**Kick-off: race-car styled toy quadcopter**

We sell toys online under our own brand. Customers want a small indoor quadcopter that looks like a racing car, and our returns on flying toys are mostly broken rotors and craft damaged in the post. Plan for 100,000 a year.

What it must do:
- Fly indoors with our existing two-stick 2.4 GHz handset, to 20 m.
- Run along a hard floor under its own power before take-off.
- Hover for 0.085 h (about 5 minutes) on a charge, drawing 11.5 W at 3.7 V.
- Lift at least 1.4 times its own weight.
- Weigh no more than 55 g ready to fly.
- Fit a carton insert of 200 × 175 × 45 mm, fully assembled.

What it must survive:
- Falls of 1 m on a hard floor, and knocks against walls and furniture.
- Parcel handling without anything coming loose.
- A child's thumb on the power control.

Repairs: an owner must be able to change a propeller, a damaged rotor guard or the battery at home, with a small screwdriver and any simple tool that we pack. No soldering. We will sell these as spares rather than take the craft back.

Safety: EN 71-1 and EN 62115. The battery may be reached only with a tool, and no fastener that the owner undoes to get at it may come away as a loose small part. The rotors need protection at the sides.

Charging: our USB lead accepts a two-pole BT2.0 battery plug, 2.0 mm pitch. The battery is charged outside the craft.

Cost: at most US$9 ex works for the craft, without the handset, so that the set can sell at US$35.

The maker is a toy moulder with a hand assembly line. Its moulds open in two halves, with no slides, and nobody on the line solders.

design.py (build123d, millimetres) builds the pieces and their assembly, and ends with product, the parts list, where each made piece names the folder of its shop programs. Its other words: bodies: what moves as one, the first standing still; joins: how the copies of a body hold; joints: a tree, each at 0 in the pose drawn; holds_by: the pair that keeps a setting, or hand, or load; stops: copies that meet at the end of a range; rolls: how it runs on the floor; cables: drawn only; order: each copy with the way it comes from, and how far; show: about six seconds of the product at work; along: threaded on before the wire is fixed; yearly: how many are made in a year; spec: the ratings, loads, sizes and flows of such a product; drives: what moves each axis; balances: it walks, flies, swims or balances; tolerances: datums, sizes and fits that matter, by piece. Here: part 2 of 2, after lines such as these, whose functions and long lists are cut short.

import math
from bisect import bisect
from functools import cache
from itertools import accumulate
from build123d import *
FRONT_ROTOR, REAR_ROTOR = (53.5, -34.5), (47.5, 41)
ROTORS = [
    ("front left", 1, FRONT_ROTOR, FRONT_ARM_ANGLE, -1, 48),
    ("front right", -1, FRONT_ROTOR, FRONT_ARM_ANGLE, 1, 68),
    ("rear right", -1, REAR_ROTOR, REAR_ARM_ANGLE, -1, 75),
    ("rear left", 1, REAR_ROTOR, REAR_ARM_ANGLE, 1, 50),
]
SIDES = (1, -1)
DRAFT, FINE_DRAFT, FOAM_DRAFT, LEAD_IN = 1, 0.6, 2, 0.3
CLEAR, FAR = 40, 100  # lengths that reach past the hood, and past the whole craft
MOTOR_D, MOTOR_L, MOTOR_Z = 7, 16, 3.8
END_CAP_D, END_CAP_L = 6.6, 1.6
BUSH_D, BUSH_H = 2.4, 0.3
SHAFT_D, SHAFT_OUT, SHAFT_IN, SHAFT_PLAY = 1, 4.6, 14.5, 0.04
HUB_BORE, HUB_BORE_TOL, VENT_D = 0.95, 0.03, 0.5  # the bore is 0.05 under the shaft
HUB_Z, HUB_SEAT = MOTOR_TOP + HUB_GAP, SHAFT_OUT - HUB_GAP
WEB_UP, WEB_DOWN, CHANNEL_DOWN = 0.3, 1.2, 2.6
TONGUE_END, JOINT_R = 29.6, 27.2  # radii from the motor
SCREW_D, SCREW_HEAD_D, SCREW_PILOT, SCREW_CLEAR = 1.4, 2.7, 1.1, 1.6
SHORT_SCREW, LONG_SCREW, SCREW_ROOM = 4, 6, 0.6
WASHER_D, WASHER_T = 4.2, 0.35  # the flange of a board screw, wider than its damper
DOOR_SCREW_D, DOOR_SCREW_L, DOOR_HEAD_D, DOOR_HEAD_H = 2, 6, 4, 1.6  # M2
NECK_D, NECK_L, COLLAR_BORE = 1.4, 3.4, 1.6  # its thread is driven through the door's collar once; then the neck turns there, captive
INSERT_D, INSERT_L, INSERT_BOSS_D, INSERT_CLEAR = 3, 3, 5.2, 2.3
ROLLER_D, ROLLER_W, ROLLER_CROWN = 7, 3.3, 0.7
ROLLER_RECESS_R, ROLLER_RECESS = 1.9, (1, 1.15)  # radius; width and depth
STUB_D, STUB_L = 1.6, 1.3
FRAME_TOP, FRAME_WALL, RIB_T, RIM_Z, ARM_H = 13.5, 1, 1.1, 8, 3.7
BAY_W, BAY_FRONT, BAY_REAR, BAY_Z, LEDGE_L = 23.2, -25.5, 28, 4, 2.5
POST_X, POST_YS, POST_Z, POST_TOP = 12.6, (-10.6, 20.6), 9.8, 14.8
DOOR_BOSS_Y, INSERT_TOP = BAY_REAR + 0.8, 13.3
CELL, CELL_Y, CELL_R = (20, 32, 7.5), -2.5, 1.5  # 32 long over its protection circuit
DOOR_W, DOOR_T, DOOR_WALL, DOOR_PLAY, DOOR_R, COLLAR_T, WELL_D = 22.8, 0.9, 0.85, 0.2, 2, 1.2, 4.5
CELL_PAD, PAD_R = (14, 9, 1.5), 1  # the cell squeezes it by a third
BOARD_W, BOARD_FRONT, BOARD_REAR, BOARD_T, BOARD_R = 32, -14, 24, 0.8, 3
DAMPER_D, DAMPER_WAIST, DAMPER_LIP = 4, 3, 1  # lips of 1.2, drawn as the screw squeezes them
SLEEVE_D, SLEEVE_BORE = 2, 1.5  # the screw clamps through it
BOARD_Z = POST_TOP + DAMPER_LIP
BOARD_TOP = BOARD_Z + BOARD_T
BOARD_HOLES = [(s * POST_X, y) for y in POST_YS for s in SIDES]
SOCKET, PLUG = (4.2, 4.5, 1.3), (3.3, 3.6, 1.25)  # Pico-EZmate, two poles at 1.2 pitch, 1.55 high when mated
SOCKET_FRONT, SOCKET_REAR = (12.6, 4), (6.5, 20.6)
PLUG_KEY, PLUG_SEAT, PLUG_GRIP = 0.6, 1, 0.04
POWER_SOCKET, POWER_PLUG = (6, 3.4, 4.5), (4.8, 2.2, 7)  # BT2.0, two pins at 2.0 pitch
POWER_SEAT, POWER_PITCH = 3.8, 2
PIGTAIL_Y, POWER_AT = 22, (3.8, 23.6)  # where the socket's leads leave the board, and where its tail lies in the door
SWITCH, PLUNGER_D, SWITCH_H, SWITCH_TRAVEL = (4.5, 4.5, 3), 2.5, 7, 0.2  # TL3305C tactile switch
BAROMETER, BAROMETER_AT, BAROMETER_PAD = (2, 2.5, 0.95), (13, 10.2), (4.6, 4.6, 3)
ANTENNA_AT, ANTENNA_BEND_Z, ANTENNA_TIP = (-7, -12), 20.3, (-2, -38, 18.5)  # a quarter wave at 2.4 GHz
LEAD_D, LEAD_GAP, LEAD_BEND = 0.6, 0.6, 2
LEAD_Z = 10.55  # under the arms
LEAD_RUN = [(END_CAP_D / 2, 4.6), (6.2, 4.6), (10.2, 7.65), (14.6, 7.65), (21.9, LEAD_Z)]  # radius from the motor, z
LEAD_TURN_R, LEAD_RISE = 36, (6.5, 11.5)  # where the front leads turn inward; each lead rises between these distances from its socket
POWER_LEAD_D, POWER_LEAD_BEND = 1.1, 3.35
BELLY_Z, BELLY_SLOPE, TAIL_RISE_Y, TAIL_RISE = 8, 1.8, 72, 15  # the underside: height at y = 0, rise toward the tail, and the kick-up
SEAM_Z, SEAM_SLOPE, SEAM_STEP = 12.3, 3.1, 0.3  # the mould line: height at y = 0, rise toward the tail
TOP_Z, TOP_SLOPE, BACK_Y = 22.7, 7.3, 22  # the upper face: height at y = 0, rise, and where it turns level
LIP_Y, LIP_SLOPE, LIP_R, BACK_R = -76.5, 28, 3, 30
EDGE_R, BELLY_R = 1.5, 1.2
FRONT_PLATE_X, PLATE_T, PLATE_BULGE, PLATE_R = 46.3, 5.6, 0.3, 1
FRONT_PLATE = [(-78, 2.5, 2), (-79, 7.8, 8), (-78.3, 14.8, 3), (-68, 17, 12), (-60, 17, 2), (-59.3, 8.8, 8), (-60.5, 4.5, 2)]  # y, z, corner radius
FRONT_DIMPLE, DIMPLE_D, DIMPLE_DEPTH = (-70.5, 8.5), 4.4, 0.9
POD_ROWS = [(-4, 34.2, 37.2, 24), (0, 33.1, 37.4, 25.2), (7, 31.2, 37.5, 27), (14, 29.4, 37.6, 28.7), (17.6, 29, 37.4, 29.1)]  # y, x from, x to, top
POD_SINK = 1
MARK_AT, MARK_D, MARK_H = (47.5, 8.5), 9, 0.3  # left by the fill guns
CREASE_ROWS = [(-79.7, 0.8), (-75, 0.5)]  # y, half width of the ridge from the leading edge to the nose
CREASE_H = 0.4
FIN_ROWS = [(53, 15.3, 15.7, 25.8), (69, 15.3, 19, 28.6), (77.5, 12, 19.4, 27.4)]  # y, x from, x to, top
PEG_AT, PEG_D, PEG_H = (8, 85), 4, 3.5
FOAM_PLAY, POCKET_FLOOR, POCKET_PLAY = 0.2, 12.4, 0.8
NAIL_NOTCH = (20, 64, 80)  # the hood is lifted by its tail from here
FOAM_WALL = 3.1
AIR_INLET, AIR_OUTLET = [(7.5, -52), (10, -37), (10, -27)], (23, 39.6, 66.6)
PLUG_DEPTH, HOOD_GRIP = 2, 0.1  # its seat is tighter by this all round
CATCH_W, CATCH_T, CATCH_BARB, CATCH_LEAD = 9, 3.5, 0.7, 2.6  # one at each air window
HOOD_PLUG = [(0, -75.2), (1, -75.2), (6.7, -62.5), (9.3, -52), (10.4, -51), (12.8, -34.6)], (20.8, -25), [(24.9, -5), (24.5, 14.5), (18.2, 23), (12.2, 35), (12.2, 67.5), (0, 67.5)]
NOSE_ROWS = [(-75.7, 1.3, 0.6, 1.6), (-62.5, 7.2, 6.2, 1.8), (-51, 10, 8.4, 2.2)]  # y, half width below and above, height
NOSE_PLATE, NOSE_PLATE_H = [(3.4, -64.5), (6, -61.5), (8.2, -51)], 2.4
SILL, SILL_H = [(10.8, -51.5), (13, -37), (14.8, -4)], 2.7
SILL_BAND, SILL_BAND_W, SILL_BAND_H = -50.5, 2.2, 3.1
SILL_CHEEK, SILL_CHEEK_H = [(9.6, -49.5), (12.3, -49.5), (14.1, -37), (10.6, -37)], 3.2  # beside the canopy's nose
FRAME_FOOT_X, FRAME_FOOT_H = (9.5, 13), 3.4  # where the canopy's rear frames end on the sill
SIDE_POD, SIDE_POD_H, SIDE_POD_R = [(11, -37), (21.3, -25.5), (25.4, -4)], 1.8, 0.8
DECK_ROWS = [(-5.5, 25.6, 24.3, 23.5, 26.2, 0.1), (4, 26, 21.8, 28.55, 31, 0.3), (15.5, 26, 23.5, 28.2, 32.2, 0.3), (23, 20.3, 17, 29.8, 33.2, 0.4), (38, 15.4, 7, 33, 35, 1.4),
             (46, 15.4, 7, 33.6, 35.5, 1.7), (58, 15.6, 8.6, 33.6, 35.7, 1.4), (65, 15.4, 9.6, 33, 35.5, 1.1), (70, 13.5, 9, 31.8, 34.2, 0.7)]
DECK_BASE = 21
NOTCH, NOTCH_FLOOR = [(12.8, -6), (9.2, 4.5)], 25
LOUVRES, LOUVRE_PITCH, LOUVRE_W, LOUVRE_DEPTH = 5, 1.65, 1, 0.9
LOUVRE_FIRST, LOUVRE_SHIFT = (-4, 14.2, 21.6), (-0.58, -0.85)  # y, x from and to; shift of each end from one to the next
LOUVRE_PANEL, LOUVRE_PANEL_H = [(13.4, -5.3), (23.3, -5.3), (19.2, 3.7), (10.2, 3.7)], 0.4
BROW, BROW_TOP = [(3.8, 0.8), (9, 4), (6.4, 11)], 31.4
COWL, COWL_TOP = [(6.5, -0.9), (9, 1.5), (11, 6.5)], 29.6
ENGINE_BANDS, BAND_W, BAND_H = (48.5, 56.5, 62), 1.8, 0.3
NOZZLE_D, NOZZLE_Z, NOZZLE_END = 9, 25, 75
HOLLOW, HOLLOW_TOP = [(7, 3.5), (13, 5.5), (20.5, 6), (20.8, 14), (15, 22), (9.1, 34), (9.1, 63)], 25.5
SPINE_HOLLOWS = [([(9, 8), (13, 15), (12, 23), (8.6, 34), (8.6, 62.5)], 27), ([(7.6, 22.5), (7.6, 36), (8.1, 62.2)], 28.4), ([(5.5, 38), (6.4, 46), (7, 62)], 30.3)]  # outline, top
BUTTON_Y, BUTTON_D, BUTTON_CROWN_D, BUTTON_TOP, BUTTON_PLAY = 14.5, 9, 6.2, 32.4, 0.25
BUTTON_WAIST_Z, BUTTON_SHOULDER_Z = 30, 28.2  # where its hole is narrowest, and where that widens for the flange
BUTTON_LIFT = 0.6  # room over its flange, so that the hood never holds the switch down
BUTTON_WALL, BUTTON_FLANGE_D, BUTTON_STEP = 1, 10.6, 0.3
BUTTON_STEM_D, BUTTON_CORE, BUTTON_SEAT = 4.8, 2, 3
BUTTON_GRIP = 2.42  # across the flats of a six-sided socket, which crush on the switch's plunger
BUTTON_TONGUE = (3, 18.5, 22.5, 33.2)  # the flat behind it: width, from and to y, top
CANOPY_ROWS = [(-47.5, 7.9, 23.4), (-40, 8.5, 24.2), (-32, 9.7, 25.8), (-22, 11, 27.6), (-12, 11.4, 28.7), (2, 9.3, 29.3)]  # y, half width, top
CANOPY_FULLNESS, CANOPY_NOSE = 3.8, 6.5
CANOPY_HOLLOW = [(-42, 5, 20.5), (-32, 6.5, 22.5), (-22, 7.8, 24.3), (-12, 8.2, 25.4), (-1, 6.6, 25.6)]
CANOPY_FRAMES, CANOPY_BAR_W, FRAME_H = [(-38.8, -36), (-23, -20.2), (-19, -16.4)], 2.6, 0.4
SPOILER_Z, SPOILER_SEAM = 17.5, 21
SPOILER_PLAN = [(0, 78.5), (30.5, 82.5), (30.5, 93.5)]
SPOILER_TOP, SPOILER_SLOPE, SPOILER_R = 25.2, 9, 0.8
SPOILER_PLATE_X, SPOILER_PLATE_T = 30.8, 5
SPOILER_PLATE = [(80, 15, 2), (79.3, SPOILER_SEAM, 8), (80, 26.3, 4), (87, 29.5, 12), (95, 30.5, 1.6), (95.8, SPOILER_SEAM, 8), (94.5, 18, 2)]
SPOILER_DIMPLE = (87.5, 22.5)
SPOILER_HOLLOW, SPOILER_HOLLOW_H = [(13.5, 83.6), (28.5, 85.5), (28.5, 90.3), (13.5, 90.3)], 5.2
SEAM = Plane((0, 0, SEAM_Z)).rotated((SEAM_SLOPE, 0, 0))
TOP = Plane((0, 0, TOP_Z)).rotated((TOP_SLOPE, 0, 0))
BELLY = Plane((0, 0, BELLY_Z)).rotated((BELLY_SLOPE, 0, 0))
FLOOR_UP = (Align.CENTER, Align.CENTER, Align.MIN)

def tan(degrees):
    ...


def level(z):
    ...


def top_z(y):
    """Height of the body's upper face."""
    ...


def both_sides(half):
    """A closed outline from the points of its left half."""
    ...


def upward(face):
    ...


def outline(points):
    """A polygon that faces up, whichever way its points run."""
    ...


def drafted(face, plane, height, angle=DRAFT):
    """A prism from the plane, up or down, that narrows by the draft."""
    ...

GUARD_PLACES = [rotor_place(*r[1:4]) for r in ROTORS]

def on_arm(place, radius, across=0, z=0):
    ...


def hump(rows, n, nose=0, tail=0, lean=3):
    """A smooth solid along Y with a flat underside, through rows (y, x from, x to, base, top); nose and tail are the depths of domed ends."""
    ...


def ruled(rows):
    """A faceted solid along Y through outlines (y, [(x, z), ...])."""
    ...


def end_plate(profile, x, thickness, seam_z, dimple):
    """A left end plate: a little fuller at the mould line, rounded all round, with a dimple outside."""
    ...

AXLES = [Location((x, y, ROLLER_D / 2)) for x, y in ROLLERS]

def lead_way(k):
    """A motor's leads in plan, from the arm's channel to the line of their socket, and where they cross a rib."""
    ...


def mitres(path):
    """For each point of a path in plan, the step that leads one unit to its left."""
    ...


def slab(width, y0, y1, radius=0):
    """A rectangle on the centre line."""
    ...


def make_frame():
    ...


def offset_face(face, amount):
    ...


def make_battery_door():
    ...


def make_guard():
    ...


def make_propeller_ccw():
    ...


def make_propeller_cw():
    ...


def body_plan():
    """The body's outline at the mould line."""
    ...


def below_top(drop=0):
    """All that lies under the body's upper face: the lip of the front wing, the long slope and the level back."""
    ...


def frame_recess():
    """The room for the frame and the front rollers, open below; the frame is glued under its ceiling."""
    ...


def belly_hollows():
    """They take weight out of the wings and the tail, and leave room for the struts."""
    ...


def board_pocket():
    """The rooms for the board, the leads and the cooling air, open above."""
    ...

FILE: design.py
@cache
def make_body():
    with BuildPart() as wings:
        add(drafted(offset_face(body_plan(), -SEAM_STEP), SEAM, 16, FOAM_DRAFT))
        add(below_top(), mode=Mode.INTERSECT)
        upper = [f for f in wings.faces() if f.normal_at().Z > 0.5]
        rim = [e for f in upper for e in f.edges() if sum(any(e.is_same(k) for k in g.edges()) for g in upper) == 1]
        fillet(rim, EDGE_R)
    with BuildPart() as belly:
        add(drafted(body_plan(), SEAM, -12, FOAM_DRAFT))
        split(bisect_by=BELLY)
        fillet(min(belly.faces(), key=lambda f: f.normal_at().Z).edges(), BELLY_R)
        split(bisect_by=Plane((0, TAIL_RISE_Y, BELLY_Z + TAIL_RISE_Y * tan(BELLY_SLOPE))).rotated((TAIL_RISE, 0, 0)))
    with BuildPart() as left:
        add(end_plate(FRONT_PLATE, FRONT_PLATE_X, PLATE_T, FRONT_PLATE[1][1], FRONT_DIMPLE))
        add(hump([(y, x0, x1, top_z(y) - POD_SINK, z) for y, x0, x1, z in POD_ROWS], 2.3, nose=1.5, tail=2))
        with Locations(Pos(*MARK_AT, top_z(MARK_AT[1])) * Rot(X=TOP_SLOPE)):
            Cone(MARK_D / 2 + MARK_H, MARK_D / 2 - MARK_H, 2 * MARK_H)
        add(ruled([(y, [(x0 - 0.5, top_z(y) - 3), (x1 + 0.3, top_z(y) - 3), (x1, z), (x0, z)]) for y, x0, x1, z in FIN_ROWS]))
    with BuildPart() as body:
        add(wings.part)
        add(belly.part)
        add(left.part)
        mirror(left.part, Plane.YZ)
        lip = [min(top_z(y), top_z(LIP_Y) + (y - LIP_Y) * tan(LIP_SLOPE)) for y, _ in CREASE_ROWS]
        add(ruled([(y, [(half + 1, z - 1), (0, z + CREASE_H), (-half - 1, z - 1)]) for (y, half), z in zip(CREASE_ROWS, lip)]))
        # seat and pegs for the spoiler
        seat = outline(both_sides([(0, SPOILER_PLAN[0][1] - FOAM_PLAY), (SPOILER_PLAN[1][0], SPOILER_PLAN[1][1] - FOAM_PLAY), SPOILER_PLAN[2]]))
        extrude(level(SPOILER_Z) * seat, 12, taper=-FOAM_DRAFT, mode=Mode.SUBTRACT)
        with Locations(*((s * PEG_AT[0], PEG_AT[1], SPOILER_Z) for s in SIDES)):
            Cone(PEG_D / 2, PEG_D / 2 - 0.4, PEG_H, align=FLOOR_UP)
        # seat for the hood, rooms for the board and the frame
        add(hood_plug(-HOOD_GRIP), mode=Mode.SUBTRACT)
        extrude(level(top_z(BACK_Y) - PLUG_DEPTH) * slab(*NAIL_NOTCH), CLEAR, mode=Mode.SUBTRACT)
        add(board_pocket(), mode=Mode.SUBTRACT)
        add(frame_recess(), mode=Mode.SUBTRACT)
        add(belly_hollows(), mode=Mode.SUBTRACT)
    return body.part


def plug_outline(grow):
    nose, middle, tail = HOOD_PLUG
    with BuildSketch() as face:
        with BuildLine():
            Polyline(nose)
            ThreePointArc(nose[-1], middle, tail[0])
            Polyline(tail)
            mirror(about=Plane.YZ)
        make_face()
    return offset_face(face.face(), grow) if grow else upward(face.face())


def hood_plug(grow=0):
    """The plug under the hood, or a little smaller its seat in the body; it reaches far above."""
    with BuildPart() as plug:
        extrude(plug_outline(grow), CLEAR)
        add(below_top(PLUG_DEPTH), mode=Mode.SUBTRACT)
    return plug.part


def canopy_skin(rows, grow=0):
    """A canopy's shape through rows, larger by grow; it reaches below the hood."""
    return hump([(y - grow * (k == 0), -half - grow, half + grow, top_z(y) - PLUG_DEPTH - 1.5 - grow / 4, z + grow) for k, (y, half, z) in enumerate(rows)],
                CANOPY_FULLNESS, nose=CANOPY_NOSE + grow, lean=6)


def canopy():
    sill = TOP.offset(1)
    with BuildPart() as frames:
        with BuildSketch():
            for y0, y1 in CANOPY_FRAMES:
                add(slab(CLEAR, y0, y1))
            add(slab(CANOPY_BAR_W, CANOPY_ROWS[0][0] - 2, CANOPY_FRAMES[0][1]))
        extrude(amount=CLEAR)
        add(canopy_skin(CANOPY_ROWS, FRAME_H).split(sill), mode=Mode.INTERSECT)
    with BuildPart() as dome:
        add(canopy_skin(CANOPY_ROWS).split(sill.offset(-0.5)))
        add(frames.part)
    return dome.part


def raised(points, height, angle=12):
    """A pad on the body's upper face."""
    return drafted(outline([(x, y / math.cos(math.radians(TOP_SLOPE))) for x, y in points]), TOP.offset(-0.2), height + 0.2, angle)


def deck_skin(rows, grow=0):
    """Deck and engine cover: a ridged roof on bulging flanks."""
    sections = []
    for y, half, x, z, ridge, bulge in rows:
        foot, shoulder, peak = Vector(half + grow, y, DECK_BASE), Vector(x + grow / 2, y, z + grow), Vector(0, y, ridge + grow)
        flank = (foot + shoulder) / 2 + (shoulder - foot).cross(Vector(0, -1, 0)).normalized() * bulge
        foot_r, flank_r, shoulder_r = (Vector(-p.X, y, p.Z) for p in (foot, flank, shoulder))
        sections.append(Wire([Edge.make_three_point_arc(foot, flank, shoulder), Edge.make_line(shoulder, peak), Edge.make_line(peak, shoulder_r),
                              Edge.make_three_point_arc(shoulder_r, flank_r, foot_r), Edge.make_line(foot_r, foot)]))
    return Solid.make_loft(sections, ruled=True)


def louvre_slab(face, low, high):
    """A prism over a face in plan, between two heights above the deck's left front slope."""
    (y0, _, x, z, ridge0, _), (y1, _, _, _, ridge1, _) = DECK_ROWS[:2]
    normal = Vector(x, 0, z - ridge0).cross(Vector(0, y1 - y0, ridge1 - ridge0))
    return Solid.extrude(face, (0, 0, CLEAR)).split(Plane((0, y0, ridge0 + low), z_dir=normal)).split(Plane((0, y0, ridge0 + high), z_dir=normal), Keep.BOTTOM)


def hood_catch(y, way):
    """A lug through an air window, whose barb clicks under the window's edge at y; way is 1 toward the tail."""
    edge, root = top_z(y) - PLUG_DEPTH - FOAM_WALL, top_z(y) - PLUG_DEPTH + 1
    with BuildPart() as catch:
        with BuildSketch(Plane.YZ):
            add(outline([(y + way * u, z) for u, z in ((0, root), (0, edge), (CATCH_BARB, edge - CATCH_BARB), (0, edge - CATCH_LEAD), (0.2 - CATCH_T, edge - CATCH_LEAD), (-CATCH_T, root))]))
        extrude(amount=CATCH_W, both=True)
        add(drafted(slab(CATCH_W, y - 2 * CATCH_T, y + 2 * CATCH_T), level(root), edge - CATCH_LEAD - root - 1, FOAM_DRAFT), mode=Mode.INTERSECT)
    return catch.part


def button_mouth():
    """The upper end of the button's hole."""
    with BuildPart() as mouth:
        with Locations((0, BUTTON_Y, BUTTON_WAIST_Z)):
            Cone(BUTTON_D / 2 + BUTTON_PLAY, BUTTON_D / 2 + BUTTON_PLAY + 5 * tan(DRAFT), 5, align=FLOOR_UP)
    return mouth.part


def hood_rooms():
    """What is open below: the hollows over the board and under the canopy, and the button's hole with its lead-in."""
    bore, recess = BUTTON_D / 2 + BUTTON_PLAY, BUTTON_FLANGE_D / 2 + 2 * BUTTON_PLAY
    with BuildPart() as rooms:
        add(drafted(outline(both_sides(HOLLOW)), level(HOLLOW_TOP - 7), 7, FOAM_DRAFT))
        for points, top in SPINE_HOLLOWS:
            add(drafted(outline(both_sides(points)), level(HOLLOW_TOP - 1), top - HOLLOW_TOP + 1, FOAM_DRAFT))
        with BuildSketch(Plane.XZ.offset(-BUTTON_Y)):
            add(outline([(0, HOLLOW_TOP - 1), (recess + 0.6, HOLLOW_TOP - 1), (recess, BUTTON_SHOULDER_Z), (bore + LEAD_IN, BUTTON_SHOULDER_Z),
                         (bore + 0.05, BUTTON_SHOULDER_Z + LEAD_IN), (bore, BUTTON_WAIST_Z), (0, BUTTON_WAIST_Z)]))
        revolve(axis=Axis((0, BUTTON_Y, 0), (0, 0, 1)))
        add(canopy_skin(CANOPY_HOLLOW).split(Plane((0, CANOPY_HOLLOW[-1][0] - 0.3, DECK_BASE), z_dir=(0, 1, tan(FOAM_DRAFT))), Keep.BOTTOM))
    return rooms.part

@cache
def hood_outside():
    with BuildPart() as side_pods:
        with BuildSketch(TOP.offset(-1)):
            with BuildLine():
                for s in SIDES:
                    ThreePointArc(*((s * x, y) for x, y in SIDE_POD))
                for x, y in (SIDE_POD[0], SIDE_POD[-1]):
                    Line((x, y), (-x, y))
            make_face()
        extrude(amount=SIDE_POD_H + 1, dir=TOP.z_dir)
        fillet(side_pods.edges().filter_by(GeomType.CIRCLE).sort_by(Axis.Z)[-2:], SIDE_POD_R)
    with BuildPart() as deck:
        add(deck_skin(DECK_ROWS))
        extrude(level(DECK_BASE) * outline(both_sides(NOTCH)), 20, taper=-3, mode=Mode.SUBTRACT)
        panel = louvre_slab(outline(LOUVRE_PANEL), -1, LOUVRE_PANEL_H)
        add([panel, panel.mirror(Plane.YZ)])
        slots = []
        for k in range(LOUVRES):
            x0, x1 = (x + k * shift for x, shift in zip(LOUVRE_FIRST[1:], LOUVRE_SHIFT))
            slots.append(louvre_slab(Pos((x0 + x1) / 2, LOUVRE_FIRST[0] + k * LOUVRE_PITCH) * Face.make_rect(x1 - x0, LOUVRE_W), LOUVRE_PANEL_H - LOUVRE_DEPTH, 2))
        add([*slots, *(slot.mirror(Plane.YZ) for slot in slots)], mode=Mode.SUBTRACT)
    with BuildPart() as bands:
        with BuildSketch():
            for y in ENGINE_BANDS:
                add(slab(CLEAR, y - BAND_W / 2, y + BAND_W / 2))
        extrude(amount=CLEAR)
        add(deck_skin(DECK_ROWS[-4:], BAND_H), mode=Mode.INTERSECT)
    with BuildPart() as hood:
        extrude(plug_outline(0.1), CLEAR)
        add(below_top(-0.3), mode=Mode.INTERSECT)
        add(deck.part)
        add(side_pods.part)
        add(raised(both_sides(SILL), SILL_H))
        add(raised(both_sides([(SILL[0][0] + 0.5, SILL_BAND - SILL_BAND_W / 2 - 0.5), (SILL[0][0] + 1, SILL_BAND + SILL_BAND_W / 2 + 0.5)]), SILL_BAND_H))
        add(raised(both_sides([(CANOPY_BAR_W / 2 + 0.55, y) for y in (SILL_BAND, CANOPY_ROWS[0][0] + 3)]), SILL_BAND_H))
        (x0, x1), y0, y1 = FRAME_FOOT_X, CANOPY_FRAMES[1][0] - 0.5, CANOPY_FRAMES[2][1] + 1.5
        for s in SIDES:
            add(raised([(s * x, y) for x, y in SILL_CHEEK], SILL_CHEEK_H))
            add(raised([(s * x0, y0), (s * x1, y0), (s * x1, y1), (s * x0, y1)], FRAME_FOOT_H))
        add(ruled([(y, both_sides([(below, top_z(y) - 0.2), (above, top_z(y) + high)])) for y, below, above, high in NOSE_ROWS]))
        add(raised(both_sides([(x + 0.6, y) for x, y in NOSE_PLATE]), NOSE_PLATE_H))
        add(drafted(outline(both_sides([(x + 0.6, y) for x, y in NOTCH])), level(DECK_BASE), NOTCH_FLOOR - DECK_BASE - 1))
        for points, top in ((COWL, COWL_TOP), (BROW, BROW_TOP)):
            add(drafted(outline(both_sides(points)), level(DECK_BASE + 2), top - DECK_BASE - 2, 3))
        add(bands.part)
        add(drafted(slab(*BUTTON_TONGUE[:3]), level(BUTTON_WAIST_Z), BUTTON_TONGUE[3] - BUTTON_WAIST_Z, 3))
        with Locations(Plane((0, NOZZLE_END, NOZZLE_Z), z_dir=(0, -1, 0))):
            Cone(NOZZLE_D / 2 - 0.8, NOZZLE_D / 2, NOZZLE_END - DECK_ROWS[-1][0] + 1, align=FLOOR_UP)
        add(below_top() - hood_plug(), mode=Mode.SUBTRACT)
        add(canopy())
        add([hood_catch(AIR_INLET[0][1] + FOAM_PLAY, -1), hood_catch(AIR_OUTLET[2], 1)])
    return hood.part


def make_hood():
    with BuildPart() as hood:
        add(hood_outside())
        add(button_mouth(), mode=Mode.SUBTRACT)
        add(hood_rooms(), mode=Mode.SUBTRACT)
    return hood.part


@cache
def make_spoiler():
    plan = outline(both_sides(SPOILER_PLAN))
    with BuildPart() as spoiler:
        add(drafted(plan, level(SPOILER_SEAM), 10, FOAM_DRAFT))
        split(bisect_by=Plane((0, SPOILER_PLAN[0][1], SPOILER_TOP)).rotated((SPOILER_SLOPE, 0, 0)), keep=Keep.BOTTOM)
        fillet(spoiler.faces().sort_by(Axis.Z)[-1].edges(), SPOILER_R)
        add(drafted(plan, level(SPOILER_SEAM), SPOILER_Z - SPOILER_SEAM, FOAM_DRAFT))
        plate = end_plate(SPOILER_PLATE, SPOILER_PLATE_X, SPOILER_PLATE_T, SPOILER_SEAM, SPOILER_DIMPLE)
        add(plate)
        mirror(plate, Plane.YZ)
        add(peg_holes(), mode=Mode.SUBTRACT)
        add(drafted(slab(2 * (PEG_AT[0] - PEG_D / 2 - FOAM_WALL), SPOILER_PLAN[0][1] + FOAM_WALL + 0.7, SPOILER_HOLLOW[-1][1]), level(SPOILER_Z), SPOILER_HOLLOW_H - 0.4, FOAM_DRAFT), mode=Mode.SUBTRACT)
        for s in SIDES:
            add(drafted(outline([(s * x, y) for x, y in SPOILER_HOLLOW]), level(SPOILER_Z), SPOILER_HOLLOW_H, FOAM_DRAFT), mode=Mode.SUBTRACT)
    return spoiler.part


def peg_holes():
    with BuildPart() as holes:
        with Locations(*((s * PEG_AT[0], PEG_AT[1], SPOILER_Z - 1) for s in SIDES)):
            Cone(PEG_D / 2 + 0.2, PEG_D / 2 - 0.33, PEG_H + 1.3, align=FLOOR_UP)
    return holes.part


# ---- Small mouldings

PLUNGER_TOP, FLANGE_TOP = BOARD_TOP + SWITCH_H, BUTTON_SHOULDER_Z - BUTTON_LIFT


@cache
def make_button():
    flange, crown = FLANGE_TOP - BUTTON_WALL, BUTTON_TOP - BUTTON_STEP
    outer, inner, stem, foot = BUTTON_D / 2, BUTTON_D / 2 - BUTTON_WALL, BUTTON_STEM_D / 2, PLUNGER_TOP - BUTTON_SEAT
    with BuildPart() as button:
        with BuildSketch(Plane.XZ):
            Polygon((0, crown - BUTTON_WALL), (BUTTON_CORE / 2 - 0.1, crown - BUTTON_WALL), (BUTTON_CORE / 2, PLUNGER_TOP), (BUTTON_CORE / 2, foot + 2 * LEAD_IN), (BUTTON_CORE / 2 + 2 * LEAD_IN, foot),
                    (stem - 0.1, foot), (stem, crown - BUTTON_WALL), (inner - 0.08, crown - BUTTON_WALL), (inner, flange), (BUTTON_FLANGE_D / 2, flange),
                    (BUTTON_FLANGE_D / 2, FLANGE_TOP), (outer, FLANGE_TOP), (outer - 0.12, BUTTON_TOP - 0.3), (outer - 0.4, BUTTON_TOP), (BUTTON_CROWN_D / 2 + 0.5, BUTTON_TOP),
                    (BUTTON_CROWN_D / 2 + 0.2, crown), (BUTTON_CROWN_D / 2 - 0.2, crown), (BUTTON_CROWN_D / 2 - 0.5, BUTTON_TOP), (0, BUTTON_TOP), align=None)
        revolve(axis=Axis.Z)
        with BuildSketch(level(foot)):
            RegularPolygon(BUTTON_GRIP / 2, 6, major_radius=False)
        extrude(amount=BUTTON_SEAT, mode=Mode.SUBTRACT)
    return button.part


@cache
def make_roller():
    with BuildPart() as roller:
        with BuildSketch(Plane.XZ):
            with BuildLine():
                rim = [(ROLLER_D / 2 - ROLLER_CROWN * k * k, k * ROLLER_W / 2) for k in (-1, 0, 1)]
                ThreePointArc(*rim)
                Polyline(rim[2], (0, ROLLER_W / 2), (0, -ROLLER_W / 2), rim[0])
            make_face()
        revolve(axis=Axis.Z)
        Cylinder(STUB_D / 2, ROLLER_W + 2 * STUB_L)
        chamfer([*roller.edges().group_by(Axis.Z)[0], *roller.edges().group_by(Axis.Z)[-1]], LEAD_IN / 2)
        with BuildSketch(Plane.XZ) as recesses:
            with Locations((ROLLER_RECESS_R, 0)), Locations(*(Location((0, -s * ROLLER_W / 2), 90 - 90 * s) for s in SIDES)):
                Trapezoid(*ROLLER_RECESS, 85, align=(Align.CENTER, Align.MIN))
            fillet(recesses.vertices().filter_by_position(Axis.Y, -ROLLER_W / 4, ROLLER_W / 4), ROLLER_RECESS[0] / 4)
        revolve(axis=Axis.Z, mode=Mode.SUBTRACT)
    return roller.part


def make_flight_board():
    with BuildPart() as board:
        with BuildSketch():
            add(slab(BOARD_W, BOARD_FRONT, BOARD_REAR, BOARD_R))
            with Locations(*BOARD_HOLES):
                Circle(DAMPER_WAIST / 2, mode=Mode.SUBTRACT)
        extrude(amount=BOARD_T)
    return board.part


def pad(size):
    with BuildPart() as foam:
        with BuildSketch():
            RectangleRounded(*size[:2], PAD_R)
        extrude(amount=size[2])
    return foam.part


def make_cell_pad():
    return pad(CELL_PAD)


def make_barometer_pad():
    return pad(BAROMETER_PAD)


# ---- Bought parts

def make_motor():
    """Can with its magnet, bushes and brush cap; the underside is at z = 0."""
    with BuildPart() as motor:
        Cylinder(END_CAP_D / 2, END_CAP_L, align=FLOOR_UP)
        with Locations((0, 0, END_CAP_L)):
            Cylinder(MOTOR_D / 2, MOTOR_L - END_CAP_L, align=FLOOR_UP)
        fillet(motor.edges().sort_by(Axis.Z)[-1], 0.4)
        with Locations((0, 0, MOTOR_L)):
            Cylinder(BUSH_D / 2, BUSH_H, align=FLOOR_UP)
        with Locations((0, 0, MOTOR_L - SHAFT_IN)):
            Cylinder((SHAFT_D + SHAFT_PLAY) / 2, MOTOR_L, align=FLOOR_UP, mode=Mode.SUBTRACT)
    return motor.part


def make_motor_rotor():
    with BuildPart() as rotor:
        with Locations((0, 0, MOTOR_L - SHAFT_IN)):
            Cylinder(SHAFT_D / 2, SHAFT_IN + SHAFT_OUT, align=FLOOR_UP)
        chamfer(rotor.edges().sort_by(Axis.Z)[-1], 0.1)
    return rotor.part


def make_cell():
    with BuildPart() as cell:
        Box(*CELL, align=FLOOR_UP)
        fillet(cell.edges().filter_by(Axis.Y), CELL_R)
    return cell.part


def keyed(width, length):
    """A plug's outline, with one corner cut off as its key."""
    with BuildSketch() as face:
        Rectangle(width, length)
        chamfer(face.vertices().group_by(Axis.Y)[0].sort_by(Axis.X)[0], PLUG_KEY)
    return face.face()


PLUG_AT = Pos(Z=SOCKET[2] - PLUG_SEAT)


def make_motor_plug():
    """The leads leave toward +Y."""
    with BuildPart() as plug:
        extrude(keyed(*PLUG[:2]), PLUG[2])
    return plug.part


def make_motor_socket():
    with BuildPart() as socket:
        Box(*SOCKET, align=FLOOR_UP)
        extrude(PLUG_AT * keyed(PLUG[0] - PLUG_GRIP, PLUG[1] - PLUG_GRIP), PLUG[2], mode=Mode.SUBTRACT)
        extrude(PLUG_AT * slab(3 * LEAD_D, 0, SOCKET[1]), PLUG[2], mode=Mode.SUBTRACT)
    return socket.part


def make_power_plug():
    with BuildPart() as plug:
        extrude(keyed(*POWER_PLUG[:2]), POWER_PLUG[2])
    return plug.part


def make_power_socket():
    with BuildPart() as socket:
        Box(*POWER_SOCKET, align=FLOOR_UP)
        extrude(Pos(Z=POWER_SOCKET[2] - POWER_SEAT) * keyed(POWER_PLUG[0] - PLUG_GRIP, POWER_PLUG[1] - PLUG_GRIP), POWER_SEAT, mode=Mode.SUBTRACT)
    return socket.part


def make_switch():
    """The dome under the plunger is left out."""
    with BuildPart() as switch:
        Box(*SWITCH, align=FLOOR_UP)
        with Locations((0, 0, SWITCH[2])):
            Hole(PLUNGER_D / 2 + 0.03, SWITCH[2] / 2)
        with Locations((0, 0, SWITCH[2] / 2 - SWITCH_TRAVEL)):
            Cylinder(PLUNGER_D / 2 + 0.45, SWITCH[2] / 4 + SWITCH_TRAVEL, align=FLOOR_UP, mode=Mode.SUBTRACT)
    return switch.part


def make_switch_plunger():
    with BuildPart() as plunger:
        with Locations((0, 0, SWITCH[2] / 2)):
            Cylinder(PLUNGER_D / 2, SWITCH_H - SWITCH[2] / 2, align=FLOOR_UP)
            Cylinder(PLUNGER_D / 2 + 0.4, SWITCH[2] / 4, align=FLOOR_UP)
    return plunger.part


def make_barometer():
    with BuildPart() as barometer:
        Box(*BAROMETER, align=FLOOR_UP)
    return barometer.part


def make_damper():
    with BuildPart() as damper:
        Cylinder(DAMPER_D / 2, 2 * DAMPER_LIP + BOARD_T, align=FLOOR_UP)
        with Locations((0, 0, DAMPER_LIP)):
            Cylinder(DAMPER_D / 2, BOARD_T, align=FLOOR_UP, mode=Mode.SUBTRACT)
            Cylinder(DAMPER_WAIST / 2, BOARD_T, align=FLOOR_UP)
        Hole(SLEEVE_D / 2)
    return damper.part


def make_sleeve():
    with BuildPart() as sleeve:
        Cylinder(SLEEVE_D / 2, 2 * DAMPER_LIP + BOARD_T, align=FLOOR_UP)
        Hole(SLEEVE_BORE / 2)
    return sleeve.part


def make_screw(length):
    with BuildPart() as screw:
        with BuildSketch(Plane.XZ):
            Polygon((0, -length), (0.15, -length), (SCREW_D / 2, 0.8 * SCREW_D - length), (SCREW_D / 2, 0), (SCREW_HEAD_D / 2, 0), (SCREW_HEAD_D / 2, 0.65), (0.95, 1.15), (0, 1.15), align=None)
        revolve(axis=Axis.Z)
    return screw.part


def make_board_screw():
    with BuildPart() as screw:
        add(make_screw(LONG_SCREW))
        Cylinder(WASHER_D / 2, WASHER_T, align=FLOOR_UP)
    return screw.part


def make_door_screw():
    shank, neck, head = DOOR_SCREW_D / 2, NECK_D / 2, DOOR_HEAD_D / 2
    with BuildPart() as screw:
        with BuildSketch(Plane.XZ):
            Polygon((0, -DOOR_SCREW_L), (shank - 0.25, -DOOR_SCREW_L), (shank, 0.25 - DOOR_SCREW_L), (shank, -NECK_L), (neck, -NECK_L), (neck, 0), (head, 0),
                    (head, 0.45 * DOOR_HEAD_H), (0.6 * head, DOOR_HEAD_H), (0, DOOR_HEAD_H), align=None)
        revolve(axis=Axis.Z)
    return screw.part


def make_insert():
    with BuildPart() as insert:
        with Locations((0, 0, -INSERT_L)):
            Cylinder(INSERT_D / 2, INSERT_L, align=FLOOR_UP)
        Hole(DOOR_SCREW_D / 2)
    return insert.part


SOCKET_PLACES = [Location((side * SOCKET_FRONT[0], SOCKET_FRONT[1], BOARD_TOP), -90 * side) if at == FRONT_ROTOR else Location((side * SOCKET_REAR[0], SOCKET_REAR[1], BOARD_TOP))
                 for _, side, at, *_ in ROTORS]
POWER_PLACE = Location((*POWER_AT, BAY_Z + POWER_SOCKET[0] / 2), (0, -90, 0))
PROPELLER_PLACES = [Location((side * at[0], at[1], HUB_Z), blade) for _, side, at, _, _, blade in ROTORS]


def cable(points, d, finish, bend):
    """A lead along a polyline, with a bend of that radius at each corner."""
    points = [Vector(p) for p in points]
    ways = [(b - a).normalized() for a, b in zip(points, points[1:])]
    through = [(points[0], ways[0])]
    for corner, a, b in zip(points[1:], ways, ways[1:]):
        back = bend * tan(a.get_angle(b) / 2)
        if back > 0.02:
            through += [(corner - a * back, a), (corner + b * back, b)]
    through.append((points[-1], ways[-1]))
    return {"d": d, "finish": finish, "through": [["frame", [round(v, 3) for v in p], [round(v, 3) for v in w]] for p, w in through]}


def motor_leads(k):
    """From the brush cap, under the wide spoke and the arm, up through the lead bay to the plug. Red or white is plus, and lies on pin 1."""
    place, socket = GUARD_PLACES[k], SOCKET_PLACES[k]
    mouth = (socket * PLUG_AT * Pos(0, PLUG[1] / 2, PLUG[2] / 2)).position
    rise = [(socket * Pos(0, out, z - BOARD_TOP)).position for out, z in zip(LEAD_RISE, (mouth.Z, LEAD_Z))]
    middle = [*(on_arm(place, r, 0, z) for r, z in LEAD_RUN), *(p + (0, 0, LEAD_Z) for p in lead_way(k)[0]), *rise[::-1], mouth]
    across = mitres([(p.X, p.Y) for p in middle])
    colours = ("red", "blue") if ROTORS[k][4] < 0 else ("white", "black")
    return [cable([p + m * s * LEAD_GAP / 2 for p, m in zip(middle, across)], LEAD_D, f"{colour} plastic", LEAD_BEND) for s, colour in zip(SIDES, colours)]


def power_leads():
    """The cell's lead and the board's pigtail lie in loops behind the cell; both are long enough to be parted outside the bay."""
    (tail, y), end, bend, leads = POWER_AT, CELL_Y + CELL[1] / 2, POWER_LEAD_BEND, []
    plug_tail, side, run = tail - POWER_SOCKET[2] + POWER_SEAT - POWER_PLUG[2], DOOR_W / 2 - DOOR_WALL - POWER_LEAD_D, end + bend
    for s, colour in zip(SIDES, ("black", "red")):
        pin, pad = POWER_PLACE.position.Z + s * POWER_PITCH / 2, s * POWER_PITCH / 2
        low, back, top = BAY_Z + POWER_LEAD_D * (1.2 + s / 2), RIM_Z + POWER_LEAD_D * (0.6 + s / 2), FRAME_TOP - FRAME_WALL - POWER_LEAD_D * (0.6 + s / 2)
        left = -side + (1 - s) * POWER_LEAD_D / 2
        leads += [([(2 * bend, end, low), (2 * bend, run, low), (-side, run, low), (-side, y, pin), (plug_tail, y, pin)], colour),
                  ([(pad, PIGTAIL_Y, BOARD_Z), (pad, PIGTAIL_Y, top), (left, PIGTAIL_Y + 1, top), (left, run - 0.5, back), (side, run - 0.5, back), (side, y, pin), (tail, y, pin)], colour)]
    return [cable(points, POWER_LEAD_D, f"{colour} plastic", bend) for points, colour in leads]


def antenna():
    """A wire soldered at one end, whose tip lies free under the canopy."""
    return cable([(*ANTENNA_AT, BOARD_TOP), (*ANTENNA_AT, ANTENNA_BEND_Z), ANTENNA_TIP], LEAD_D, "grey plastic", LEAD_BEND)


if __name__ == "__main__":
    guard, motor, rotor, socket, plug = make_guard(), make_motor(), make_motor_rotor(), make_motor_socket(), make_motor_plug()
    guard_screw, board_screw, damper, sleeve = make_screw(SHORT_SCREW), make_board_screw(), make_damper(), make_sleeve()
    assembly = Compound(children=[
        Location() * make_body(),  # Body-1
        Location() * make_hood(),  # Hood-1
        Location() * make_spoiler(),  # Spoiler-1
        Location() * make_frame(),  # Frame-1
        *[place * guard for place in GUARD_PLACES],  # Guard
        *[place * Location((JOINT_R, 0, FRAME_TOP - WEB_DOWN), (180, 0, 0)) * guard_screw for place in GUARD_PLACES],  # Guard screw
        *[place * Pos(Z=MOTOR_Z) * motor for place in GUARD_PLACES[0::2]],  # Motor CW
        *[place * Pos(Z=MOTOR_Z) * motor for place in GUARD_PLACES[1::2]],  # Motor CCW
        *[place * Pos(Z=MOTOR_Z) * rotor for place in GUARD_PLACES[0::2]],  # Motor rotor CW
        *[place * Pos(Z=MOTOR_Z) * rotor for place in GUARD_PLACES[1::2]],  # Motor rotor CCW
        *[place * make_propeller_cw() for place in PROPELLER_PLACES[0::2]],  # Propeller CW
        *[place * make_propeller_ccw() for place in PROPELLER_PLACES[1::2]],  # Propeller CCW
        Location((0, 0, BOARD_Z)) * make_flight_board(),  # Flight board-1
        *[Location((x, y, POST_TOP)) * damper for x, y in BOARD_HOLES],  # Damper
        *[Location((x, y, POST_TOP)) * sleeve for x, y in BOARD_HOLES],  # Damper sleeve
        *[Location((x, y, BOARD_TOP + DAMPER_LIP)) * board_screw for x, y in BOARD_HOLES],  # Board screw
        *[place * socket for place in SOCKET_PLACES],  # Motor socket
        *[place * PLUG_AT * plug for place in SOCKET_PLACES],  # Motor plug
        POWER_PLACE * make_power_socket(),  # Battery socket-1
        POWER_PLACE * Pos(Z=POWER_SOCKET[2] - POWER_SEAT) * make_power_plug(),  # Battery plug-1
        Location((0, BUTTON_Y, BOARD_TOP)) * make_switch(),  # Switch-1
        Location((0, BUTTON_Y, BOARD_TOP)) * make_switch_plunger(),  # Switch plunger-1
        Location((0, BUTTON_Y, 0)) * make_button(),  # Button-1
        Location((*BAROMETER_AT, BOARD_TOP)) * make_barometer(),  # Barometer-1
        Location((*BAROMETER_AT, BOARD_TOP)) * make_barometer_pad(),  # Barometer pad-1
        Location((0, CELL_Y, BAY_Z)) * make_cell(),  # Cell-1
        Location((0, CELL_Y, FRAME_TOP - FRAME_WALL - CELL_PAD[2])) * make_cell_pad(),  # Cell pad-1
        Location() * make_battery_door(),  # Battery door-1
        Location((0, DOOR_BOSS_Y, RIM_Z - COLLAR_T), (180, 0, 0)) * make_door_screw(),  # Door screw-1
        Location((0, DOOR_BOSS_Y, INSERT_TOP)) * make_insert(),  # Door insert-1
        *[axle * Rot(Y=90) * make_roller() for axle in AXLES],  # Roller
    ])

FOUR, UP, DOWN = (1, 2, 3, 4), [0, 0, 1], [0, 0, -1]
NAMES = [r[0] for r in ROTORS]
HANDS = ["CW-1", "CCW-1", "CW-2", "CCW-2"]
WHEELS = ["front left roller", "front right roller", "rear left roller", "rear right roller"]


def spin(turns):
    return {name: 360 * turns * hand for name, _, _, _, hand, _ in ROTORS}


# In EPP it weighs 44 g. Each rotor lifts 11 g in hover (25000 rpm, 1.2 A), and 19 g at full throttle (32500 rpm, 2 A), when the cell sags from 3.7 to 3.2 V: 1.7 times the weight in all.
MOTOR = "coreless DC motor 716 {}, 7 x 16, shaft 1 mm, 3.7 V, 19000 rpm/V, 0.66 ohm, with leads"
product = {
    "name": "Race-car styled toy quadcopter",
    "yearly": 100000,
    "pieces": {
        "Body": {"folder": "body", "material": "foam", "finish": "#1c1c1e plastic"},
        "Hood": {"folder": "hood", "material": "foam", "finish": "#e00a1e plastic"},
        "Spoiler": {"folder": "spoiler", "material": "foam", "finish": "#1c1c1e plastic"},
        "Frame": {"folder": "frame", "material": "ABS", "finish": "black plastic"},
        "Guard": {"folder": "guard", "material": "PP", "finish": "black plastic"},
        "Propeller CW": {"folder": "propeller_cw", "material": "PP", "finish": "#26282b plastic"},
        "Propeller CCW": {"folder": "propeller_ccw", "material": "PP", "finish": "#26282b plastic"},
        "Button": {"folder": "button", "material": "PP", "finish": "black plastic"},
        "Battery door": {"folder": "battery_door", "material": "PP", "finish": "black plastic"},
        "Roller": {"folder": "roller", "material": "acetal (POM)", "finish": "black plastic"},
        "Flight board": {"folder": "flight_board", "material": "FR4", "finish": "green plastic"},
        "Cell pad": {"folder": "cell_pad", "material": "foam", "finish": "dark grey plastic"},
        "Barometer pad": {"folder": "barometer_pad", "material": "foam", "finish": "dark grey plastic"},
        **{f"Motor {hand}": {"bought": MOTOR.format(hand), "material": "steel", "finish": "blackened steel", "grams": 2.88} for hand in ("CW", "CCW")},
        **{f"Motor rotor {hand}": {"bought": MOTOR.format(hand), "material": "steel", "finish": "steel", "grams": 0.12} for hand in ("CW", "CCW")},
        "Cell": {"bought": "LiPo pouch cell 752030, 3.7 V 300 mAh 45 C, with protection circuit, thermistor and lead", "finish": "aluminium", "grams": 8},
        "Battery plug": {"bought": "BT2.0 battery plug, 2 poles, 9 A", "material": "PA6", "finish": "white plastic", "grams": 0.2},
        "Battery socket": {"bought": "BT2.0 socket on a 40 mm pigtail, 2 poles, 9 A", "material": "PA6", "finish": "white plastic", "grams": 0.2},
        "Motor plug": {"bought": "Pico-EZmate plug, 2 poles, 3 A", "material": "PA6", "finish": "white plastic", "grams": 0.03},
        "Motor socket": {"bought": "Pico-EZmate board socket, 2 poles, 3 A", "material": "PA6", "finish": "black plastic", "grams": 0.04},
        "Switch": {"bought": "tactile switch TL3305C, 4.5 x 4.5 x 7, 12 V 50 mA, 1.6 N", "finish": "steel", "grams": 0.11},
        "Switch plunger": {"bought": "tactile switch TL3305C, 4.5 x 4.5 x 7, 12 V 50 mA, 1.6 N", "finish": "black plastic", "grams": 0.04},
        "Barometer": {"bought": "pressure sensor BMP280, 3 V", "finish": "steel", "grams": 0.01},
        "Damper": {"bought": "silicone damper grommet 4 x 3.2, bore 2, for a 3 hole", "material": "silicone", "finish": "blue rubber", "grams": 0.03},
        "Damper sleeve": {"bought": "aluminium spacer sleeve 2 x 1.5 x 2.8", "material": "aluminium 6061-T6", "finish": "aluminium", "grams": 0.01},
        "Guard screw": {"bought": f"TAPPING {SCREW_D}x{SHORT_SCREW}"},
        "Board screw": {"bought": f"washer-head tapping screw PWA {SCREW_D} x {LONG_SCREW}, cross recess", "material": "steel", "finish": "zinc steel",
                        "threads": [{"male": True, "d": SCREW_D, "pitch": -0.45, "from": [0, 0, 0], "to": [0, 0, -LONG_SCREW]}]},
        "Door screw": {"bought": f"captive screw M{DOOR_SCREW_D} x {DOOR_SCREW_L}, necked shank, pan head, cross recess", "material": "steel", "finish": "zinc steel",
                       "threads": [{"male": True, "d": DOOR_SCREW_D, "pitch": 0.4, "from": [0, 0, -NECK_L], "to": [0, 0, -DOOR_SCREW_L]}]},
        "Door insert": {"bought": f"INSERT M{DOOR_SCREW_D}x{INSERT_L}"},
    },
    "tolerances": {f"Propeller {hand}": {"features": [{"at": [HUB_BORE / 2, 0, HUB_SEAT / 2], "size": [-HUB_BORE_TOL, HUB_BORE_TOL]}]} for hand in ("CW", "CCW")},
    "bodies": {
        "frame": ["Frame-1"],
        **{f"{name} rotor": [f"Motor rotor {hand}", f"Propeller {hand}"] for name, hand in zip(NAMES, HANDS)},
        **{name: [f"Roller-{k}"] for k, name in zip(FOUR, WHEELS)},
        "button": ["Button-1", "Switch plunger-1"],
    },
    "joins": [
        # The glue is a contact adhesive for EPP.
        *[[piece, "Body-1", "glue"] for piece in ("Frame-1", "Spoiler-1")],
        ["Hood-1", "Body-1", "snap"],  # it lifts off by its tail, and lays the board, its screws and the motor plugs open
        ["Button-1", "Switch plunger-1", "press"],  # it stays on the board when the hood is off
        ["Door insert-1", "Frame-1", "press"],  # set hot
        *[[f"Motor {hand}", f"Guard-{k}", "press"] for k, hand in zip(FOUR, HANDS)],  # on the ribs, and under the two clips
        *[[f"Propeller {hand}", f"Motor rotor {hand}", "press"] for hand in HANDS],  # on a plain shaft, so that a blade can be changed
        *[[piece, "Flight board-1", "solder"] for piece in ("Switch-1", "Barometer-1", *(f"Motor socket-{k}" for k in FOUR))],
        # The plugs hold by their own friction locks, drawn as tight seats
        *[[f"Motor plug-{k}", f"Motor socket-{k}", "press"] for k in FOUR],
        ["Battery plug-1", "Battery socket-1", "press"],
        ["Barometer pad-1", "Flight board-1", "glue"],  # round the sensor only: its port stays open under the foam
        ["Cell pad-1", "Frame-1", "glue"],
    ],
    "joints": [
        *[{"name": name, "type": "hinge", "on": "frame", "moves": f"{name} rotor", "at": list(place.position), "axis": UP} for name, place in zip(NAMES, PROPELLER_PLACES)],
        *[{"name": name, "type": "hinge", "on": "frame", "moves": name, "at": list(axle.position), "axis": [1, 0, 0]} for name, axle in zip(WHEELS, AXLES)],
        {"name": "button", "type": "slide", "on": "frame", "moves": "button", "at": [0, BUTTON_Y, BUTTON_TOP], "axis": DOWN, "range": [0, SWITCH_TRAVEL], "holds_by": ["Switch plunger-1", "Switch-1"]},
    ],
    "stops": [
        {"joint": "button", "at": 0, "between": ["Switch plunger-1", "Switch-1"]},
        {"joint": "button", "at": SWITCH_TRAVEL, "between": ["Switch plunger-1", "Switch-1"]},
    ],
    # Direct drive, 0.49 mN m an ampere: 0.55 mN m in hover, 0.95 at full throttle, 1.35 at the drivers' limit of 2.8 A.
    "drives": [{"joint": name, "by": [f"Motor {hand}", f"Motor rotor {hand}"], "rated": 0.0007, "peak": 0.00135, "speed": 195000} for name, hand in zip(NAMES, HANDS)],
    "balances": True,
    "rolls": {"along": [0, -1, 0], "wheels": [[name, f"Roller-{k}"] for k, name in zip(FOUR, WHEELS)]},
    # Rails: VBAT, 3.7 V from the cell through the BT2.0 plug (9 A) and the pigtail's two 24 AWG leads, 3.1 A in hover and 8.1 A at full throttle;
    #   +3V0, 60 mA from regulator U5, which button SW1 starts and the controller U1 then holds on.
    # Motors 1 to 4: VBAT on pin 1 of every socket J1 to J4 (3 A), for each motor turns its own way with red or white on plus; pin 2 goes to a
    #   low-side MOSFET Q1 to Q4 (5 A) with a flyback diode D1 to D4 (2 A) and a shunt R15 to R18; a pair of 28 AWG leads each.
    #   U1 reads every shunt in each PWM period, holds a motor to 2.8 A and all four to 8.8 A, and stops them if one stays at its limit for 0.2 s.
    # Sensors: inertial sensor U3 and barometer U4 on the board's I2C bus; radio U2 on SPI, with the wire antenna under the canopy.
    # Stop: the handset's stop command or the button drops the gates and the regulator; pull-downs keep the MOSFETs off. No brakes or encoders.
    "cables": [*(lead for k in range(4) for lead in motor_leads(k)), *power_leads(), antenna()],

    # The plugs come on the leads of their motors, cell and board. A motor's plug drops through its cup before it; once the guard is screwed on,
    #   the leads are pressed into their notches and the plug goes up through the lead bay. Here each plug is put alone
    "order": [
        {"put": ["Frame-1"]},
        {"put": ["Door insert-1"], "from": UP, "travel": 8},
        {"put": ["Cell pad-1"], "from": DOWN, "travel": 15},
        {"put": [f"Roller-{k}" for k in FOUR], "from": DOWN, "travel": 10},
        {"group": "body", "steps": [
            {"put": ["Body-1"]},
            {"put": ["Spoiler-1"], "from": UP, "travel": 20}]},
        {"put": ["@body"], "from": UP, "travel": 35},
        *[step for k, hand in zip(FOUR, HANDS) for step in (
            {"group": f"rotor {k}", "steps": [
                {"put": [f"Guard-{k}"]},
                {"put": [f"Motor {hand}", f"Motor rotor {hand}"], "from": UP, "travel": 25},
                {"put": [f"Propeller {hand}"], "from": UP, "travel": 10}]},
            {"put": [f"@rotor {k}"], "from": DOWN, "travel": 30})],
        {"put": [f"Guard screw-{k}" for k in FOUR], "from": DOWN, "travel": 15},
        {"group": "board", "steps": [
            {"put": ["Flight board-1"]},
            {"put": ["Switch-1", "Switch plunger-1"], "from": UP, "travel": 5},
            {"put": ["Barometer-1", *(f"Motor socket-{k}" for k in FOUR)], "from": UP, "travel": 5},
            {"put": ["Barometer pad-1"], "from": UP, "travel": 5},
            {"put": [f"Damper-{k}" for k in FOUR], "from": UP, "travel": 5},
            {"put": [f"Damper sleeve-{k}" for k in FOUR], "from": UP, "travel": 5}]},
        {"put": ["@board"], "from": UP, "travel": 25},
        {"put": [f"Board screw-{k}" for k in FOUR], "from": UP, "travel": 20},
        {"put": [f"Motor plug-{k}" for k in FOUR], "from": UP, "travel": 15},
        {"put": ["Button-1"], "from": UP, "travel": 10},
        {"put": ["Hood-1"], "from": UP, "travel": 25},
        {"put": ["Cell-1"], "from": DOWN, "travel": 15},
        {"group": "plug", "steps": [
            {"put": ["Battery socket-1"]},
            {"put": ["Battery plug-1"], "from": [-1, 0, 0], "travel": 6}]},
        {"put": ["@plug"], "from": DOWN, "travel": 15},
        {"put": ["Battery door-1"], "path": [[0, LEDGE_L - DOOR_PLAY / 2, 0], [0, 0, -10]]},
        {"put": ["Door screw-1"], "from": DOWN, "travel": 10},
    ],
    "show": [
        {"move": {"button": SWITCH_TRAVEL}, "seconds": 0.4},
        {"move": {"button": 0}, "light": True, "seconds": 0.4},
        {"move": spin(2), "seconds": 1.2},
        {"move": {**spin(10), "roll": 120}, "seconds": 2.5, "steady": True},
        {"move": spin(17), "seconds": 1.5, "steady": True},
    ],
    "spec": {"grams": 46, "volts": 3.7, "watts": 11.5, "run_hours": 0.085},
}
